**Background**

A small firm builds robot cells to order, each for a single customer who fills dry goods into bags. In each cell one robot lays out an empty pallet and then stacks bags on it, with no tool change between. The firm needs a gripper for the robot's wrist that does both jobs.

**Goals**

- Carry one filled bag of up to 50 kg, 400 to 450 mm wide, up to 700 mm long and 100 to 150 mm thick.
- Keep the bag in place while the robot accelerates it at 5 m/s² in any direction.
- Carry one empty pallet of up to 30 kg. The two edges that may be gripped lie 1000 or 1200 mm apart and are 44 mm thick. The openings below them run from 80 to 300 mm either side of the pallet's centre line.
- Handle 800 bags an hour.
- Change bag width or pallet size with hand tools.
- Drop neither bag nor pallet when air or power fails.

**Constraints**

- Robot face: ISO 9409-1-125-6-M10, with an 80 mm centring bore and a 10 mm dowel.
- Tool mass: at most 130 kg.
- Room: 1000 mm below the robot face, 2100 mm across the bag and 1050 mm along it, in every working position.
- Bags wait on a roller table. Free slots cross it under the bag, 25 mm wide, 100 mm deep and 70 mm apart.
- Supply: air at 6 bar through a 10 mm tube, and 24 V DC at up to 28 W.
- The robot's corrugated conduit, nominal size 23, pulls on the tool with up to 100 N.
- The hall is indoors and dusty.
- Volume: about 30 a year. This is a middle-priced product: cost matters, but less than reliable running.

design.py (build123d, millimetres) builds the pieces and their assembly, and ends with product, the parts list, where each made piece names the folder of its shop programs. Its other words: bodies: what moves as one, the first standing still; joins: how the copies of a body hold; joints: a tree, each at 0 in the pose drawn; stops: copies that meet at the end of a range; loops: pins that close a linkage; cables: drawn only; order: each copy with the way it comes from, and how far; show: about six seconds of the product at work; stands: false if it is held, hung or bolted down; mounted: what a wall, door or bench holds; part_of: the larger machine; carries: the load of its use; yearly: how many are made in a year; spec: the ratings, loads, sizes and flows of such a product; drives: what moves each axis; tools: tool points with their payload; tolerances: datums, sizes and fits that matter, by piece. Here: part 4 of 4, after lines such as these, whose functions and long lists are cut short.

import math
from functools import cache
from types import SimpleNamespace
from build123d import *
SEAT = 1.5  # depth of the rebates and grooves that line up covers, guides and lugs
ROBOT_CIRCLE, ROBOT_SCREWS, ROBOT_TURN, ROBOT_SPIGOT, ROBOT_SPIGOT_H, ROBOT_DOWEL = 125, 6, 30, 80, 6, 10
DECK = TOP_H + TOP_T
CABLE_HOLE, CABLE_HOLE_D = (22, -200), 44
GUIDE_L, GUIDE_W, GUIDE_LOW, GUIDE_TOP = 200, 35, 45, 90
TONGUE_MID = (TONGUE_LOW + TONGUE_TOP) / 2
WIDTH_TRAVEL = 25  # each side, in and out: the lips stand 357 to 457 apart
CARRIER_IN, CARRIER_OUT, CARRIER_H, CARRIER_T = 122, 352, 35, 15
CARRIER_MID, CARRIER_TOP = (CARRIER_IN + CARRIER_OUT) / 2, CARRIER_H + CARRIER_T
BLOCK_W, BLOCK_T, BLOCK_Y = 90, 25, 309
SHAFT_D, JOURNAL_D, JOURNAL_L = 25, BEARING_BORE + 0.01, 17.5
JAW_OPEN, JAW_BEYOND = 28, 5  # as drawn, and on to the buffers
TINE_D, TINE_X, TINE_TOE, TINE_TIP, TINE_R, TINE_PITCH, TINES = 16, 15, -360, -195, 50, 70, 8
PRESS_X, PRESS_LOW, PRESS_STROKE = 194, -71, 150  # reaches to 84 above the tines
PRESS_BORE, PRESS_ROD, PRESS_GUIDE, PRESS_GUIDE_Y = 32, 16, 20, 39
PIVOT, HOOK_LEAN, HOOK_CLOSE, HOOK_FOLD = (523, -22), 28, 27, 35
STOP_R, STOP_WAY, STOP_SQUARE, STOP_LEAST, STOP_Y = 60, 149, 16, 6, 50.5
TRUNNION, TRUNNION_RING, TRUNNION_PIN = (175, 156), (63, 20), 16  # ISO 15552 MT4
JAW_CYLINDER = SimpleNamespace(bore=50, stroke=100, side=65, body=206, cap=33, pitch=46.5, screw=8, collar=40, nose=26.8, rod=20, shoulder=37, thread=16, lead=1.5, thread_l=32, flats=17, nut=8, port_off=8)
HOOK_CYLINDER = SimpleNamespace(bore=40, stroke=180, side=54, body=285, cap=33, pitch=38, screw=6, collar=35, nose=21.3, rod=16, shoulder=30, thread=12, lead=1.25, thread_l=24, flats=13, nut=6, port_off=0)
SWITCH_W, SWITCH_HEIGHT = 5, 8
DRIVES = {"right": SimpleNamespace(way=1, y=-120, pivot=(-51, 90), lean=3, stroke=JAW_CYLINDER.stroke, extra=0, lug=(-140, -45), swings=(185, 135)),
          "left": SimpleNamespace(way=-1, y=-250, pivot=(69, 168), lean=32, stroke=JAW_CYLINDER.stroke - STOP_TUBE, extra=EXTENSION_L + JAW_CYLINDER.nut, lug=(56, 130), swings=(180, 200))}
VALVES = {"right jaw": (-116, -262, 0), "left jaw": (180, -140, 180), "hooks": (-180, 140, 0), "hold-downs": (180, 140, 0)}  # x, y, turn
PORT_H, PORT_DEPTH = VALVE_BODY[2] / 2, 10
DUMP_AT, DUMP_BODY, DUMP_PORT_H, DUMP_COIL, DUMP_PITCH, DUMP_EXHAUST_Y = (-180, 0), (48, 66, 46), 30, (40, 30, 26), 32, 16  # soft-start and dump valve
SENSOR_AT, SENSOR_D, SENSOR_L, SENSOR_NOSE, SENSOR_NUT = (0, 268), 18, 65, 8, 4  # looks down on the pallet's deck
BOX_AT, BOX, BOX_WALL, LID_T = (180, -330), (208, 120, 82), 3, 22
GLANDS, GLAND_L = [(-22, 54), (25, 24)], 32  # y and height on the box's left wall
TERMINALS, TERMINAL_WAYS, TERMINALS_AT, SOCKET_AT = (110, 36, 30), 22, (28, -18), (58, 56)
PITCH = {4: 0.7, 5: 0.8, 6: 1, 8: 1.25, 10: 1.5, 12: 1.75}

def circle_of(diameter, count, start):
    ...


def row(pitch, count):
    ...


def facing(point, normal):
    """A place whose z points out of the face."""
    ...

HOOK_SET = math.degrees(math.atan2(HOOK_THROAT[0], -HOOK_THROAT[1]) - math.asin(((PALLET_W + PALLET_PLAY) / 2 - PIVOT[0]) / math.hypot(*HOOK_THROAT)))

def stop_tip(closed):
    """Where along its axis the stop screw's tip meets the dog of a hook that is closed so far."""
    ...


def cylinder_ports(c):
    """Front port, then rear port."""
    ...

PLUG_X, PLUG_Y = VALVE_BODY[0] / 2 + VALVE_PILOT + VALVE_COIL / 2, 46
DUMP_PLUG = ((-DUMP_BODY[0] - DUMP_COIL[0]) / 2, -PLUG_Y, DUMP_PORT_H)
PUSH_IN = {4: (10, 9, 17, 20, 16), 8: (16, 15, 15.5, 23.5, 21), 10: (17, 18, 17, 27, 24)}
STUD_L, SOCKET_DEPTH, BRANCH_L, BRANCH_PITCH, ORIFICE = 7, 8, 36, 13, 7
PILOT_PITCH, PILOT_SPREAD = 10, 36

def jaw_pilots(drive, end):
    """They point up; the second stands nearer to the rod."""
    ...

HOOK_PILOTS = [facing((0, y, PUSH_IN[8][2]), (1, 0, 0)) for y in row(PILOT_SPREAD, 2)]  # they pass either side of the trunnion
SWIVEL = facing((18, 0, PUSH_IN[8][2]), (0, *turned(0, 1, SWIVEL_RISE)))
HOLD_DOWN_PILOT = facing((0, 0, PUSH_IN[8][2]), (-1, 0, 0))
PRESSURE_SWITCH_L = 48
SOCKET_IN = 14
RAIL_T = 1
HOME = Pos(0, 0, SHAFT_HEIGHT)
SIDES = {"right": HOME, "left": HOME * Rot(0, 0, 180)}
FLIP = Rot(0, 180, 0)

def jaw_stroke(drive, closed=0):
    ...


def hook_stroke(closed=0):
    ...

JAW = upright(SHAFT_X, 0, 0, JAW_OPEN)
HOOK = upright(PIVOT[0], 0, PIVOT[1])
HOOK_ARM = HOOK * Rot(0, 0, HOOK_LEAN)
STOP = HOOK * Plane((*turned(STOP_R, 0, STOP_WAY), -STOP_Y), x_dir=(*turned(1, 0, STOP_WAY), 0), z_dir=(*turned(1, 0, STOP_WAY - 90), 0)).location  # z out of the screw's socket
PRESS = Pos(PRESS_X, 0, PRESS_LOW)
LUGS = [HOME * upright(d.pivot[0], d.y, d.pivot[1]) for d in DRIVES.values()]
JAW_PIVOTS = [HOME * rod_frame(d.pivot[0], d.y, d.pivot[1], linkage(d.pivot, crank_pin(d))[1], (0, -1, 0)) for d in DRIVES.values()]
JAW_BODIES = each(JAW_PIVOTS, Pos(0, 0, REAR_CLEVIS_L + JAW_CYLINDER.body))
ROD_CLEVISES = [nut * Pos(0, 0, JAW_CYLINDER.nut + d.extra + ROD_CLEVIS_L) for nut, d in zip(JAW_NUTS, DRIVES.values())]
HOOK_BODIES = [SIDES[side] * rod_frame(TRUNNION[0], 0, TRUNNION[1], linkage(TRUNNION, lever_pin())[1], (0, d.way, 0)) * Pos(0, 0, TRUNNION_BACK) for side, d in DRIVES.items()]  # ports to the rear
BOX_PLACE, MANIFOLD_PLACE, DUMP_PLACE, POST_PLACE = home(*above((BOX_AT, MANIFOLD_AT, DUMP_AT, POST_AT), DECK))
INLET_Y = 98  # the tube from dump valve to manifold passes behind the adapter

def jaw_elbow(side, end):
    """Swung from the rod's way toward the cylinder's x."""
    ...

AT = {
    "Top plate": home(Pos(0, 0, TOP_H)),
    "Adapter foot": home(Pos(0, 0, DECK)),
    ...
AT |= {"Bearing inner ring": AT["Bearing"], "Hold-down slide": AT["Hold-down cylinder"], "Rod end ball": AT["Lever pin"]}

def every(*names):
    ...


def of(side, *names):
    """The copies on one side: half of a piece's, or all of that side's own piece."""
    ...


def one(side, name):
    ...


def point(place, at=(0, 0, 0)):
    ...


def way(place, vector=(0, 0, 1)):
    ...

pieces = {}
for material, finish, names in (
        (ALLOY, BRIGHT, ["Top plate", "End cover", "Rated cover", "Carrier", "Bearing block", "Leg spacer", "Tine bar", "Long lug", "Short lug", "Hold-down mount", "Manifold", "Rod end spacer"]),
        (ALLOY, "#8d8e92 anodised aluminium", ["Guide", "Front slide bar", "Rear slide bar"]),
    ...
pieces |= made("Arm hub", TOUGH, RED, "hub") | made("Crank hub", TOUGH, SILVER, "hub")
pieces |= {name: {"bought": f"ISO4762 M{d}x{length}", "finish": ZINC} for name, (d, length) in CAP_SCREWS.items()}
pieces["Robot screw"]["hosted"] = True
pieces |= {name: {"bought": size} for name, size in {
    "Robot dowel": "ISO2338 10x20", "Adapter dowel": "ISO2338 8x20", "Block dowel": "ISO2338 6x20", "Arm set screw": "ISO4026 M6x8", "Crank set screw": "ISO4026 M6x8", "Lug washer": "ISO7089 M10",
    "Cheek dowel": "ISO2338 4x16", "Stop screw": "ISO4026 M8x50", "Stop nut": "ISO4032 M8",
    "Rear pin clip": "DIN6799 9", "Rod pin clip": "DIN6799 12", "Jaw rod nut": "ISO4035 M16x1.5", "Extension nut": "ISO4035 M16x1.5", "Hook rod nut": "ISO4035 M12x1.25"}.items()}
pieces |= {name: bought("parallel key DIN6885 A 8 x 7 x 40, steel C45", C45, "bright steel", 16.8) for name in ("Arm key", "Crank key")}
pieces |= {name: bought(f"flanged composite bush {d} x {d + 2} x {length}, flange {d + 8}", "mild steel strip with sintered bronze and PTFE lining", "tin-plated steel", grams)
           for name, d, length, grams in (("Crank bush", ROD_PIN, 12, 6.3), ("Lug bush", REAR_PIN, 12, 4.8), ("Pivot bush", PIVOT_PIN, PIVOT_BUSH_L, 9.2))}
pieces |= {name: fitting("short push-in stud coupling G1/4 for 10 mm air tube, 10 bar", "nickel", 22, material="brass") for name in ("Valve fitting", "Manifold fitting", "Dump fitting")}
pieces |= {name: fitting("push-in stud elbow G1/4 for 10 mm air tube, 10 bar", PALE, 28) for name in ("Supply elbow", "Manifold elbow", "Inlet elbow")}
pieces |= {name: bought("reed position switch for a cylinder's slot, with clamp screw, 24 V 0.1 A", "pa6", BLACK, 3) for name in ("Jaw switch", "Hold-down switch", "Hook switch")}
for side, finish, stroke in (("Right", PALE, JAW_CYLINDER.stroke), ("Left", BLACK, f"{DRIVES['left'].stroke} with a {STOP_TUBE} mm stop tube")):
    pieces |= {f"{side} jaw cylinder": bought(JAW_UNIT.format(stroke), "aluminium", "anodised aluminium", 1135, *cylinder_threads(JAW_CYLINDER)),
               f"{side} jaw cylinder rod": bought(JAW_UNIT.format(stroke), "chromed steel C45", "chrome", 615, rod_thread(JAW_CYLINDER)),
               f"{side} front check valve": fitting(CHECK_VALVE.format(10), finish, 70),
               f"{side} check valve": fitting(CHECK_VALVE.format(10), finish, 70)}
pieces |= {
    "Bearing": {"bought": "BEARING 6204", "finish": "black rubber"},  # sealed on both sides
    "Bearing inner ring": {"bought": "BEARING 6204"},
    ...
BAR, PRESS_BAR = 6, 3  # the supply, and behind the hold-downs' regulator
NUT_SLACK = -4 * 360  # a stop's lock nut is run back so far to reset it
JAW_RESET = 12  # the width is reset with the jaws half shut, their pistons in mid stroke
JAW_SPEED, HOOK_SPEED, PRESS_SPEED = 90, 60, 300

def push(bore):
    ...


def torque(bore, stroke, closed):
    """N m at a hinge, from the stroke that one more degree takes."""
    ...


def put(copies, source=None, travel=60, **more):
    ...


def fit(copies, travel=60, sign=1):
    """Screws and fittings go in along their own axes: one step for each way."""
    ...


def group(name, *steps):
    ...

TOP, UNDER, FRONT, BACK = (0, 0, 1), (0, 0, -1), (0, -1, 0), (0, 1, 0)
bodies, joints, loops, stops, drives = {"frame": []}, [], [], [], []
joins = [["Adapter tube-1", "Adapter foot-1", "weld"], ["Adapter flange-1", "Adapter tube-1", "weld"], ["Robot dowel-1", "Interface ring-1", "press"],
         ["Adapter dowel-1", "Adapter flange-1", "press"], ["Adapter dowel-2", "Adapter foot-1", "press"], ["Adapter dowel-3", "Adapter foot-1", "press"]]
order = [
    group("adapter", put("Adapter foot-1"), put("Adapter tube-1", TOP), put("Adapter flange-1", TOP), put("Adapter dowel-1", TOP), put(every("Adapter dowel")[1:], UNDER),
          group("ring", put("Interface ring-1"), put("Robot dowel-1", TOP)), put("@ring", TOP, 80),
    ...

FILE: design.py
for k, (side, drive) in enumerate(DRIVES.items()):
    unit, out, inward = SIDES[side], (drive.way, 0, 0), (-drive.way, 0, 0)
    near, far = way(unit, FRONT), way(unit, BACK)
    lug_copy, extension = ("Long lug-1", []) if side == "right" else ("Short lug-1", every("Rod extension", "Extension nut"))
    bodies |= {
        f"{side} lug": [lug_copy] + of(side, "Lug bush", "Lug washer", "Lug screw"),
        f"{side} carrier": of(side, "Carrier", "Front slide bar", "Rear slide bar", "Lock strip", "Slide bar screw", "Buffer", "Bearing block", "Block screw", "Block dowel", "Bearing", "Circlip",
                              "Leg spacer", "Side plate", "Side rib", "Gusset", "Side plate screw", "Hold-down mount", "Mount screw", "Hold-down cylinder", "Hold-down switch", "Hold-down cylinder screw",
                              "Hold-down check valve", "Hold-down flow control", "Pilot fitting", "Hook cheek", "Cheek screw", "Cheek dowel", "Stop block", "Trunnion bush", "Pivot pin", "Pivot washer", "Pivot screw"),
        f"{side} hook stop": of(side, "Stop screw"),
        f"{side} stop nut": of(side, "Stop nut"),
        f"{side} jaw": of(side, "Jaw shaft", "Shaft circlip", "Bearing inner ring", "Arm hub", "Crank hub", "Arm key", "Crank key", "Arm set screw", "Crank set screw", "Swing arm", "Crank", "Crank bush",
                          "Tine bar", "Tine bar screw", "Jaw tine", "Tine screw"),
        f"{side} jaw cylinder": of(side, "Jaw cylinder", "Jaw switch", "Rear clevis", "Rear clevis screw", "Rear pin", "Rear pin clip", "Front check valve", "Check valve"),
        f"{side} jaw rod": of(side, "Jaw cylinder rod", "Jaw rod nut", "Rod clevis", "Rod pin", "Rod pin clip") + extension,
        f"{side} hold-down": of(side, "Hold-down slide", "Hold-down bar", "Bar cap", "Hold-down bar screw"),
        f"{side} hook": of(side, "Hook arm", "Pivot sleeve", "Hook bar", "Hook lever", "Hook", "Stop dog", "Pivot bush", "Lever pin", "Rod end spacer", "Rod end ball", "Lever screw"),
        f"{side} hook cylinder": of(side, "Hook cylinder", "Hook switch", "Hook check valve"),
        f"{side} hook rod": of(side, "Hook cylinder rod", "Hook rod nut", "Rod end")}

    def joint(name, kind, on, at, axis, span, moves=None, **more):
        return {"name": f"{side} {name}", "type": kind, "on": on if on == "frame" else f"{side} {on}", "moves": f"{side} {moves or name}", "at": at, "axis": list(axis), "range": span, **more}

    travel = [-WIDTH_TRAVEL, WIDTH_TRAVEL]
    stop_turns = [360 * (stop_tip(HOOK_SET) - stop_tip(closed)) / PITCH[8] for closed in (HOOK_CLOSE, STOP_LEAST)]
    joints += [  # positive: narrower, closing, pressing; carrier and lug are always set to the same tick, which keeps the jaw's range
        joint("lug", "slide", "frame", point(LUGS[k]), inward, travel, holds_by=[one(side, "Lug screw"), "Top plate-1"], after={f"{side} width": 0, f"{side} jaw": JAW_RESET}),
        joint("width", "slide", "frame", point(unit, (CARRIER_MID, 0, TONGUE_MID)), inward, travel, "carrier", holds_by=[one(side, "Lock screw"), of(side, "Lock strip")[k]],
              after={f"{side} lug": 0, f"{side} jaw": JAW_RESET}),
        joint("jaw", "hinge", "carrier", point(unit * JAW), far, [-JAW_BEYOND, JAW_OPEN], after={f"{side} width": 0, f"{side} lug": 0}),
        joint("hold-down", "slide", "carrier", point(unit * PRESS), UNDER, [0, PRESS_STROKE]),
        joint("hook stop", "screw", "carrier", point(unit * STOP), way(unit * STOP, UNDER), stop_turns, pitch=PITCH[8], holds_by=of(side, "Stop nut", "Stop block"),
              after={f"{side} hook": 0, f"{side} stop nut": NUT_SLACK}),
        joint("stop nut", "screw", "hook stop", point(unit * STOP), way(unit * STOP, UNDER), [NUT_SLACK, 0], pitch=PITCH[8], holds_by=of(side, "Stop nut", "Stop block"),
              after={f"{side} hook stop": 0}),
        joint("hook", "hinge", "carrier", point(unit * HOOK), far, [-HOOK_FOLD, HOOK_CLOSE], after={f"{side} hook stop": stop_turns[0]}),
        joint("jaw cylinder", "hinge", "lug", point(JAW_PIVOTS[k]), far, [-3, 10]),
        joint("jaw rod", "slide", "jaw cylinder", point(JAW_BODIES[k]), way(JAW_BODIES[k]), [-jaw_stroke(drive), drive.stroke - jaw_stroke(drive)]),
        joint("hook cylinder", "hinge", "carrier", point(unit, (TRUNNION[0], 0, TRUNNION[1])), far, [-2, 12]),
        joint("hook rod", "slide", "hook cylinder", point(HOOK_BODIES[k]), way(HOOK_BODIES[k]), [-hook_stroke(), HOOK_CYLINDER.stroke - hook_stroke()])]
    loops += [{"between": [f"{side} jaw rod", f"{side} jaw"], "at": point(ROD_CLEVISES[k]), "axis": far},
              {"between": [f"{side} hook rod", f"{side} hook"], "at": point(AT["Rod end"][k]), "axis": far}]
    slide_bar = of(side, "Front slide bar", "Rear slide bar")[k]
    stops += [{"joint": f"{side} width", "at": end, "between": [screw, slide_bar]} for end, screw in zip(travel, of(side, "Lock screw")[:2][::drive.way])]
    stops += [{"joint": f"{side} lug", "at": end, "between": [screw, "Top plate-1"]} for end, screw in zip(travel, of(side, "Lug screw")[::-drive.way])]
    stops += [{"joint": f"{side} jaw", "at": -JAW_BEYOND, "between": [one(side, "Swing arm"), one(side, "Buffer")]},
              {"joint": f"{side} hook", "at": HOOK_CLOSE, "between": of(side, "Stop dog", "Stop screw")}]
    jaw_torque = round(torque(JAW_CYLINDER.bore, lambda closed: jaw_stroke(drive, closed), JAW_OPEN))
    hook_least, hook_closed = (int(torque(HOOK_CYLINDER.bore, hook_stroke, angle)) for angle in (-HOOK_FOLD, HOOK_CLOSE))
    drives += [  # pushing, at the weakest point of the range; the brake of a jaw or hook is the air that its two check valves trap
        {"joint": f"{side} jaw", "by": of(side, "Jaw cylinder", "Jaw cylinder rod"), "rated": jaw_torque, "peak": jaw_torque, "speed": JAW_SPEED, "brake": True},
        {"joint": f"{side} hold-down", "by": of(side, "Hold-down cylinder", "Hold-down slide"), "rated": int(push(PRESS_BORE) * PRESS_BAR / BAR), "peak": int(push(PRESS_BORE)), "speed": PRESS_SPEED},
        {"joint": f"{side} hook", "by": of(side, "Hook cylinder", "Hook cylinder rod"), "rated": hook_least, "peak": hook_closed, "speed": HOOK_SPEED, "brake": True}]

    def pairs(first, second, how):
        """Each copy of the first is joined to its share of the second."""
        a, b = of(side, first), of(side, second)
        return [[copy, b[i * len(b) // len(a)], how] for i, copy in enumerate(a)]

    for first, second, how in (  # all welds are MIG fillets
            ("Side rib", "Side plate", "weld"), ("Gusset", "Side rib", "weld"), ("Stop dog", "Hook arm", "weld"), ("Cheek dowel", "Hook cheek", "press"),
            ("Gusset", "Side plate", "weld"), ("Swing arm", "Arm hub", "weld"), ("Crank", "Crank hub", "weld"), ("Bar cap", "Hold-down bar", "weld"), ("Pivot sleeve", "Hook arm", "weld"),
            ("Hook bar", "Hook arm", "weld"), ("Hook lever", "Hook arm", "weld"), ("Hook", "Hook bar", "weld"), ("Bearing inner ring", "Jaw shaft", "press"),
            ("Block dowel", "Bearing block", "press"), ("Crank bush", "Crank", "press"), ("Pivot bush", "Pivot sleeve", "press"), ("Trunnion bush", "Hook cheek", "press"),
            ("Jaw switch", "Jaw cylinder", "clamp"), ("Hook switch", "Hook cylinder", "clamp"), ("Hold-down switch", "Hold-down cylinder", "clamp")):
        joins += pairs(first, second, how)
    joins += [[bush, lug_copy, "press"] for bush in of(side, "Lug bush")] + [[one(side, "Stop block"), of(side, "Hook cheek")[1], "weld"]]
    joins += [[strip, bar, "glue"] for strip, bar in zip(of(side, "Lock strip"), of(side, "Front slide bar", "Rear slide bar"))]

    ends = list(enumerate((near, far)))
    shaft = [put(one(side, "Jaw shaft")), *fit(of(side, "Arm key", "Crank key"), 20)]
    for i, end in ends:
        shaft += [group(f"{side} arm {i + 1}", put(of(side, "Arm hub")[i]), put(of(side, "Swing arm")[i], end)), put(f"@{side} arm {i + 1}", end, 320)]
    shaft += [group(f"{side} crank", put(one(side, "Crank hub")), put(one(side, "Crank"), far), put(one(side, "Crank bush"), near)), put(f"@{side} crank", FRONT, 280),
              *fit(of(side, "Arm set screw", "Crank set screw"), 20)]
    for i, end in ends:
        bearing = [put([of(side, "Bearing")[i], of(side, "Bearing inner ring")[i]], near)]
        if end[1] > 0:  # the rear one
            bearing = [put(of(side, "Circlip")[1], far), *bearing, put(of(side, "Circlip")[0], near)]
        shaft += [group(f"{side} bearing {i + 1}", put(of(side, "Bearing block")[i]), put(of(side, "Block dowel")[i], TOP), *bearing), put(f"@{side} bearing {i + 1}", end),
                  put(of(side, "Shaft circlip")[i], end)]
    hooks = [put(of(side, "Hook cylinder", "Hook cylinder rod")), *fit(of(side, "Hook switch", "Hook check valve")), *fit(of(side, "Hook rod nut")),
             put(of(side, "Rod end", "Rod end ball"), way(HOOK_BODIES[k]))]
    for i, end in ends:
        hooks += [group(f"{side} cheek {i + 1}", put(of(side, "Hook cheek")[i]), *[put(one(side, "Stop block"), near)] * i, put(of(side, "Trunnion bush")[i], (far, near)[i]),
                        put(of(side, "Cheek dowel")[2 * i:2 * i + 2], UNDER)), put(f"@{side} cheek {i + 1}", end, 100)]
    hooks += [group(f"{side} hook frame", put(one(side, "Hook arm")), put(one(side, "Pivot sleeve"), near, 120), put(one(side, "Stop dog"), far), put(of(side, "Hook lever")[0], far), put(of(side, "Hook lever")[1], near),
                    put(one(side, "Hook bar"), way(unit * HOOK_ARM, (0, -1, 0))), put(of(side, "Hook"), way(unit * HOOK_ARM, (0, -1, 0))), *fit(of(side, "Pivot bush"))),
              put(f"@{side} hook frame", out, 200), put(one(side, "Pivot pin"), near, 160), *fit(of(side, "Pivot washer")), *fit(of(side, "Pivot screw")),
              put(of(side, "Rod end spacer"), TOP), put(one(side, "Lever pin"), near, 130), *fit(of(side, "Lever screw")), *fit(of(side, "Stop screw")), *fit(of(side, "Stop nut"), 30)]
    order += [
        group(f"{side} unit", put(one(side, "Carrier")), put(of(side, "Front slide bar", "Rear slide bar"), TOP), put(of(side, "Lock strip"), UNDER), *fit(of(side, "Slide bar screw", "Buffer")),
              put(one(side, "Hold-down mount"), UNDER), *fit(of(side, "Mount screw")),
              group(f"{side} hook unit", *hooks), put(f"@{side} hook unit", TOP), *fit(of(side, "Cheek screw")),
              group(f"{side} shaft", *shaft), put(f"@{side} shaft", UNDER, 300), *fit(of(side, "Block screw")),
              put(of(side, "Leg spacer"), UNDER),
              group(f"{side} side", put(one(side, "Side plate")), put(one(side, "Side rib"), out), put(of(side, "Gusset")[0], far), put(of(side, "Gusset")[1], near)), put(f"@{side} side", inward, 250), *fit(of(side, "Side plate screw")),
              group(f"{side} press", put(of(side, "Hold-down cylinder", "Hold-down slide")),
                    group(f"{side} pad", put(one(side, "Hold-down bar")), put(of(side, "Bar cap")[0], far), put(of(side, "Bar cap")[1], near)), put(f"@{side} pad", UNDER), *fit(of(side, "Hold-down bar screw"))),
              put(f"@{side} press", path=[[0, 0, -90], [-drive.way * 150, 0, 0]]), *fit(of(side, "Hold-down cylinder screw"), 80), *fit(of(side, "Hold-down check valve", "Hold-down flow control", "Pilot fitting", "Hold-down switch"), 30),
              put(one(side, "Tine bar"), way(unit * JAW, (0, -1, 0))), *fit(of(side, "Tine bar screw")),
              put(of(side, "Jaw tine"), way(unit * JAW, (0, -1, 0))), *fit(of(side, "Tine screw"))),
        put(f"@{side} unit", out, 400),  # on a hoist, with 2 mm to spare all round, since the liners follow
        put(of(side, "Guide liner"), inward, GUIDE_L + 5)]
order += fit(every("Lock screw"))

for k, (side, drive) in enumerate(DRIVES.items()):
    lug_copy, extension = ("Long lug-1", []) if side == "right" else ("Short lug-1", every("Rod extension", "Extension nut"))
    along = way(JAW_BODIES[k])
    order += [
        group(f"{side} jaw drive", put(of(side, "Jaw cylinder", "Jaw cylinder rod")), *fit(of(side, "Jaw switch", "Front check valve", "Check valve")),
              put(one(side, "Rear clevis"), way(JAW_BODIES[k], UNDER)), *fit(of(side, "Rear clevis screw")),
              *[put(copy, along) for copy in of(side, "Jaw rod nut") + extension + of(side, "Rod clevis")],
              group(f"{side} lug", put(lug_copy), *fit(of(side, "Lug bush"))), put(f"@{side} lug", way(JAW_BODIES[k], UNDER), 100),
              put(one(side, "Rear pin"), FRONT, 80), put(one(side, "Rear pin clip"), way(AT["Rear pin clip"][k], (-1, 0, 0)), 30)),
        put(f"@{side} jaw drive", path=[[0, 0, -2 * SEAT], [-drive.way * 1000, 0, 0]]), put(of(side, "Lug washer"), TOP), *fit(of(side, "Lug screw")),
        put(one(side, "Rod pin"), FRONT), put(one(side, "Rod pin clip"), way(AT["Rod pin clip"][k], (-1, 0, 0)), 30)]

for k, name in enumerate(VALVES):
    fittings = [f"Supply elbow-{k + 1}", *every("Valve fitting", "Branch fitting")[2 * k:2 * k + 2]]
    order += [group(f"{name} valve", put([f"Valve-{k + 1}", *every("Valve solenoid")[2 * k:2 * k + 2]]), *fit(every("Silencer")[2 * k:2 * k + 2]), *fit(fittings)), put(f"@{name} valve", TOP)]
order += [
    *fit(every("Valve screw", "Grommet")),
    group("manifold", put("Manifold-1"), *fit(every("Manifold fitting", "Manifold elbow", "Regulator", "Pressure switch"))), put("@manifold", TOP), *fit(every("Manifold screw")),
    group("dump valve", put("Dump valve-1"), *fit(every("Inlet elbow", "Dump fitting", "Dump silencer"))), put("@dump valve", TOP), *fit(every("Dump valve screw")),
    group("sensor", put("Pallet sensor-1"), put("Sensor nut-1", TOP)), put("@sensor", TOP), put("Sensor nut-2", UNDER),
    group("box", put(every("Junction box", "Membrane")), *fit(every("Cable gland", "Socket")), *fit(every("Entry nut"), 15)), put("@box", TOP, 120),
    put("Terminal block-1", TOP, 120), *fit(every("Box screw"), 120), put("Box lid-1", TOP), *fit(every("Lid screw"))]

# The robot's conduit ends in the clamp beside the adapter; its 10 mm tube and its cable run on slack to the dump valve and the M23 socket.
# Air, 6 bar: soft-start and dump valve, manifold with pressure switch, four 5/2 valves. The jaws have a valve each, the hooks share one, and the hold-downs
#   share one behind the regulator, set to 3 bar, 240 N each. Each cylinder port has a flow control. On jaws and hooks each port also has a check valve, which the
#   other port's line lifts through a pilot tube: without air they stand still and keep bag or pallet. A button on each bleeds it by hand.
#   A hold-down has such a valve on its pressing port only, lifted from the raising chamber: without air its bar keeps pressing.
# 24 V DC, 1.2 A, fused in the robot's cabinet: its outputs, M23 socket, coil loom, terminals, upper gland, a two-core cable to each of nine coils (3 W, 0.125 A).
# 24 V DC, 0.2 A: M23 socket, input loom, terminals, lower gland, a two-core cable to each of ten cylinder switches and the pressure switch, and a three-core one
#   to the pallet sensor; back to the robot's inputs. A pallet is gripped when both hooks report their stops and the sensor sees the deck.
# The cell's stop circuit cuts the coil supply: the dump valve shuts the air off and vents the tool, the check valves close, and the hold-downs keep pressing.
#   On restart it fills the tool slowly; the 5/2 valves are bistable, so a held load stays held.
# Tubes and wires are bundled and fixed to the top plate with cable ties, which are left out
AIR, WIRE, BEND = "#dedbd2 plastic", "black rubber", 3.3  # bends, in diameters


def spot(place):
    return place.position - HOME.position


def ahead(place, length):
    return tuple(spot(place * Pos(0, 0, length)))


def lead(d, finish, start, corners, end, body="frame", bow=0, ties=(), on="frame"):
    """From one socket to another, round corners (x, y, height) that stay put. On its way to a moving body it hangs free, from bow before the last corner."""
    def mark(holder, at, heading):
        return [holder, [round(v, 2) for v in at + HOME.position], [round(v, 4) for v in Vector(heading).normalized()]]

    path = [spot(start), *map(Vector, corners), spot(end)]
    through = [mark(on, path[0], way(start))]
    for before, corner, after in zip(path, path[1:], path[2:]):
        a, b = (corner - before).normalized(), (after - corner).normalized()
        if bow and corner is path[-2]:
            through += [mark(on, corner - a * bow, a)]
        else:
            run = BEND * d * math.tan(math.radians(a.get_angle(b)) / 2)
            through += [mark(on, corner - a * run, a), mark(on, corner + b * run, b)]
    through += [mark(body, Vector(at), heading) for at, heading in ties] + [mark(body, path[-1], way(end, UNDER))]
    return {"d": d, "finish": finish, "through": through}


def elbow_mouth(place, tube):
    return place * facing((PUSH_IN[tube][3] - SOCKET_DEPTH, 0, PUSH_IN[tube][2]), (1, 0, 0))


def straight_mouth(place, length=PUSH_IN[10][4]):
    return place * Pos(0, 0, length - SOCKET_DEPTH)


# Supply tubes lie on the top plate
TUBE_H, TUBE_LOOP, U_LOOP = DECK + PORT_H, -265, 60
feeds = [straight_mouth(place) for place in AT["Manifold fitting"]]
inlets = [elbow_mouth(place, 10) for place in AT["Supply elbow"]]
gallery, left_feed, regulated = (elbow_mouth(place, 10) for place in AT["Manifold elbow"] + AT["Regulator"])
feed_x, front_y, rear_y = spot(feeds[0]).X, spot(inlets[0]).Y, spot(inlets[2]).Y
cables = [
    lead(10, AIR, straight_mouth(AT["Dump fitting"][0]), [(x, INLET_Y, DECK + DUMP_PORT_H) for x in (DUMP_AT[0], spot(gallery).X)], gallery),
    lead(10, AIR, feeds[0], [(feed_x, -rear_y, TUBE_H), (TUBE_LOOP, -rear_y, TUBE_H), (TUBE_LOOP, front_y, TUBE_H)], inlets[0]),
    lead(10, AIR, feeds[1], [(feed_x, rear_y, TUBE_H)], inlets[2]),
    *[lead(10, AIR, start, [ahead(start, U_LOOP), ahead(end, U_LOOP)], end) for start, end in ((left_feed, inlets[1]), (regulated, inlets[3]))]]

# Working tubes drop through the windows
for k, name in enumerate(("Right check valve", "Right front check valve")):
    outlet = straight_mouth(AT["Valve fitting"][k])
    x, y, h = ahead(outlet, 43)
    cables += [lead(10, AIR, outlet, [(x, y, h), (x, y, 150)], elbow_mouth(AT[name][0], 10), "right jaw cylinder", 65)]
for k, (name, level, ties) in enumerate((("Left front check valve", 203, [((25, -320, 171), (-1, 0, -0.2))]), ("Left check valve", 209, []))):
    outlet = straight_mouth(AT["Valve fitting"][3 - k])
    x, y, h = ahead(outlet, 28)
    cables += [lead(10, AIR, outlet, [(x, y, h), (x, y - 28, level), (x, -310, level)], elbow_mouth(AT[name][0], 10), "left jaw cylinder", 55, ties)]
for k, (side, drive) in enumerate(DRIVES.items()):  # pilot tubes, over the top of each jaw cylinder and along each hook cylinder
    (_, face, front), (_, _, rear) = cylinder_ports(JAW_CYLINDER)
    for n in (0, 1):
        ends = [straight_mouth(jaw_elbow(side, end) * jaw_pilots(drive, end)[socket], PUSH_IN[4][3]) for end, socket in ((0, n), (1, 1 - n))]
        z0, z1, lane = front + n * PILOT_PITCH, rear + (1 - n) * PILOT_PITCH, -12 - 5 * n
        over = [spot(JAW_BODIES[k] * Pos(44 * drive.way, face + y, z)) for y, z in ((PUSH_IN[10][2], z0), (lane, z0), (lane, z1), (PUSH_IN[10][2], z1))]
        cables += [lead(4, AIR, ends[0], over, ends[1], f"{side} jaw cylinder", on=f"{side} jaw cylinder")]
        ends = [straight_mouth(AT["Hook check valve"][2 * k + end] * HOOK_PILOTS[socket], PUSH_IN[4][3]) for end, socket in ((0, n), (1, 1 - n))]
        bow = [spot(mouth) + Vector(way(mouth)) * reach + Vector(0, 0, math.copysign(rise, spot(mouth).Z - TRUNNION[1]))
               for mouth, reach, rise in ((ends[0], 30, 0), (ends[0], 115, 6), (ends[1], 30, 0))]
        cables += [lead(4, AIR, ends[0], bow, ends[1], f"{side} hook cylinder", on=f"{side} hook cylinder")]
for k, side in enumerate(SIDES):
    low, high = straight_mouth(AT["Pilot fitting"][k], PUSH_IN[4][4]), straight_mouth(AT["Hold-down check valve"][k] * HOLD_DOWN_PILOT, PUSH_IN[4][3])
    cables += [lead(4, AIR, low, [ahead(low, 30), ahead(high, 80)], high, f"{side} carrier", on=f"{side} carrier")]
    for end in (0, 1):
        hooks, presses = (straight_mouth(AT["Branch fitting"][first + end] * Pos(0, row(BRANCH_PITCH, 2)[leg]), BRANCH_L) for first, leg in ((0, k), (2, 1 - k)))
        elbow = elbow_mouth(AT["Hook check valve"][2 * k + end], 8)
        x, y, h = ahead(hooks, 49 - BRANCH_PITCH * k)
        level, (to_x, to_y, _) = 170 + 10 * end, ahead(elbow, 45)
        cables += [lead(8, AIR, hooks, [(x, y, h), (x, y, level), (to_x, y, level), (to_x, to_y, level)], elbow, f"{side} hook cylinder", 145, [((to_x, to_y + 38, level - 8), FRONT), (ahead(elbow, SOCKET_DEPTH), way(elbow, UNDER))])]
        x, y, h = ahead(presses, 49 - BRANCH_PITCH * (1 - k))
        level, drop = 202 - 10 * end, (15 - 20 * k - 10 * end, 130)
        swivel = straight_mouth(AT[("Hold-down check valve", "Hold-down flow control")[end]][k] * SWIVEL, PUSH_IN[8][3])
        cables += [lead(8, AIR, presses, [(x, y, h), (x, y, level), (drop[0], y, level), (*drop, level), (*drop, 60)], swivel, f"{side} carrier", 95)]

# Wires start on the terminals and leave the box through its glands
WAYS = [BOX_AT[0] + TERMINALS_AT[0] + x for x in row(TERMINALS[0] / TERMINAL_WAYS, TERMINAL_WAYS)]
TERMINAL_Y, TERMINAL_H = BOX_AT[1] + TERMINALS_AT[1], DECK + BOX_WALL + RAIL_T + TERMINALS[2]
UPPER_GLAND, LOWER_GLAND = ((BOX_AT[1] + y, DECK + h) for y, h in GLANDS)
WIRE_H, UNDER_H, WIRE_PITCH, GLAND_CIRCLE = 292, 212, 4.5, 13
for x in row(8, 2):  # the coil loom and the input loom
    pins = Pos(x, 0, 0) * AT["Socket"][0] * Pos(0, 0, -SOCKET_IN) * FLIP
    cables += [lead(6, WIRE, pins, [(spot(pins).X, TERMINAL_Y + 10, spot(pins).Z)], HOME * Pos(spot(pins).X, TERMINAL_Y + 10, TERMINAL_H))]
COIL_WIRES = circle_of(GLAND_CIRCLE, len(AT["Valve solenoid"]) + 1, 0)
for k, (solenoid, (a, b)) in enumerate(zip(AT["Valve solenoid"], COIL_WIRES)):
    plug = solenoid * facing((PLUG_X, PLUG_Y, 0), (0, 1, 0))
    y, h, lane = UPPER_GLAND[0] + a, UPPER_GLAND[1] + b, -7 + WIRE_PITCH * (1 - k if k < 2 else 9 - k)
    plug_x, plug_y, plug_h = ahead(plug, 22 + WIRE_PITCH * (k % 4))
    round_adapter = [(lane, -170 + WIRE_PITCH * (4 - k), WIRE_H), (90 + WIRE_PITCH * (k + 2), -170 + WIRE_PITCH * (4 - k), WIRE_H)] if plug_y > 0 else []
    turn_x = round_adapter[-1][0] if round_adapter else lane
    cables += [lead(4, WIRE, HOME * Pos(WAYS[k], y, TERMINAL_H), [(WAYS[k], y, h), (lane, y, h), *round_adapter, (turn_x, plug_y, WIRE_H), (plug_x, plug_y, WIRE_H), (plug_x, plug_y, plug_h)], plug)]
plug, dump_way = DUMP_PLACE * facing(DUMP_PLUG, FRONT), WAYS[len(COIL_WIRES) - 1]
y, h = (at + off for at, off in zip(UPPER_GLAND, COIL_WIRES[-1]))
lane, (plug_x, plug_y, plug_h) = -7 - WIRE_PITCH, ahead(plug, 25)
cables += [lead(4, WIRE, HOME * Pos(dump_way, y, TERMINAL_H), [(dump_way, y, h), (lane, y, h), (lane, -150, h), (plug_x, -150, h), (plug_x, plug_y, plug_h)], plug)]

SWITCHES = [(place * Pos(0, 0, SWITCH_HEIGHT), f"{side} {body}") for name, body in (("Jaw switch", "jaw cylinder"), ("Hook switch", "hook cylinder"), ("Hold-down switch", "carrier"))
            for place, side in zip(AT[name], [side for side in SIDES for _ in of(side, name)])]
SWITCHES += [(AT[name][0] * Pos(0, 0, length), "frame") for name, length in (("Pressure switch", PRESSURE_SWITCH_L), ("Pallet sensor", SENSOR_L))]
for k, ((switch, body), (a, b)) in enumerate(zip(SWITCHES, circle_of(GLAND_CIRCLE, len(SWITCHES), 0))):
    y, h, (hole_x, hole_y), (to_x, to_y, to_h) = LOWER_GLAND[0] + a, LOWER_GLAND[1] + b, (CABLE_HOLE[0] + a, CABLE_HOLE[1] + b), spot(switch)
    terminal = HOME * facing((WAYS[len(COIL_WIRES) + k], TERMINAL_Y + TERMINALS[1] / 2, h), BACK)
    corners, under, slack = [(spot(terminal).X, y, h), (hole_x, y, h), (hole_x, hole_y, h)], UNDER_H - b, []
    if body == "frame" and to_y > 0:
        corners, bow = corners[:2] + [(hole_x, -150, h), (105, -100, WIRE_H + 8), (105, 140, WIRE_H + 8), (to_x, 200, to_h + 15), (to_x, to_y, to_h + 15)], 0
    elif body == "frame":
        corners, bow = corners[:2] + [(hole_x, -95, h), (to_x - 60, -75, h), (to_x, -75, to_h + 15), (to_x, to_y, to_h + 15)], 0
    elif "carrier" in body:
        corners, bow = corners + [(hole_x, hole_y, under), (hole_x, -58, under), (hole_x, -58, to_h)], 100
    elif "hook" in body:
        corners, bow = corners + [(hole_x, hole_y, under), (hole_x, -72, under), (to_x, -72, under)], 50
        slack = [((to_x, -72, to_h + 25), UNDER), ((to_x, -50, to_h), BACK)]
    elif "right" in body:
        corners, bow = corners + [(hole_x, hole_y, under), (to_x, hole_y + 30, under + 4)], 20
        slack = [((to_x + 20, to_y - 25, to_h + 30), BACK), (ahead(switch, 10), way(switch, UNDER))]
    else:
        corners, bow = corners + [(hole_x, hole_y, under), (to_x, hole_y, under + 4)], 5
        slack = [((to_x - 20, to_y + 36, to_h + 6), FRONT)]
        switch = switch * facing((0, -SWITCH_W / 2, -2), FRONT)  # under the top plate there is no room to leave upward
    cables += [lead(3, WIRE, terminal, corners, switch, body, bow, slack)]

BAG_KG, PALLET_KG = 50, 30
tolerances = {
    "Bearing block": {"general": "ISO 2768-mK", "datums": [[0, CARRIER_H, 0], [0, 0, 0]], "features": [{"at": [0, 0, 0], "size": "H7", "position": 0.1, "ra": 1.6}]},
    "Jaw shaft": {"general": "ISO 2768-mK", "features": [{"at": [JOURNAL_D / 2, 0, z], "size": "js6", "ra": 0.8} for z in (-BLOCK_Y, BLOCK_Y)]}}


def pose(jaw, press, hook, seconds):
    return {"move": {f"{side} {name}": value for side in SIDES for name, value in (("width", 0), ("lug", 0), ("jaw", jaw), ("hold-down", press), ("hook", hook))}, "seconds": seconds}


product = {
    "name": "Bag and pallet gripper for a palletising robot",
    "yearly": 30,
    "pieces": pieces, "bodies": bodies, "joins": joins, "joints": joints, "loops": loops, "stops": stops, "drives": drives, "cables": cables, "order": order,
    "tools": [{"on": of(side, "Jaw tine")[TINES // 2], "at": point(AT["Jaw tine"][k * TINES + TINES // 2], (TINE_TIP / 2 - 25, TINE_TOE + TINE_D / 2, 0)), "payload_kg": BAG_KG / 2} for k, side in enumerate(SIDES)],
    "show": [pose(JAW_OPEN, 0, 0, 0.6), pose(JAW_OPEN, 0, HOOK_SET, 0.8), pose(JAW_OPEN, 0, -HOOK_FOLD, 1.2),
             pose(-JAW_BEYOND, 0, -HOOK_FOLD, 0.6), pose(JAW_OPEN, 0, -HOOK_FOLD, 0.6), pose(JAW_OPEN, PRESS_STROKE, -HOOK_FOLD, 0.6),
             pose(JAW_OPEN, PRESS_STROKE, -HOOK_FOLD, 0.5), pose(-JAW_BEYOND, PRESS_STROKE, -HOOK_FOLD, 0.5), pose(0, 0, 0, 0.8)],
    "stands": False, "mounted": ["Interface ring-1"], "part_of": "palletising robot",
    "carries": [{"on": every("Jaw tine"), "newtons": round(9.81 * BAG_KG)}, {"on": every("Hook"), "newtons": round(9.81 * PALLET_KG)}],
    "tolerances": tolerances,
    "spec": {"grams": 115000, "volts": 24, "watts": 28, "mates": [["Interface ring-1", f"PCD {ROBOT_CIRCLE}"]],
             "flows": [{"of": "air", "bar": BAR, "in": point(gallery, (0, 0, 2)), "out": point(AT["Manifold fitting"][0], (0, 0, 18)), "bore": ORIFICE - 1}]},
}
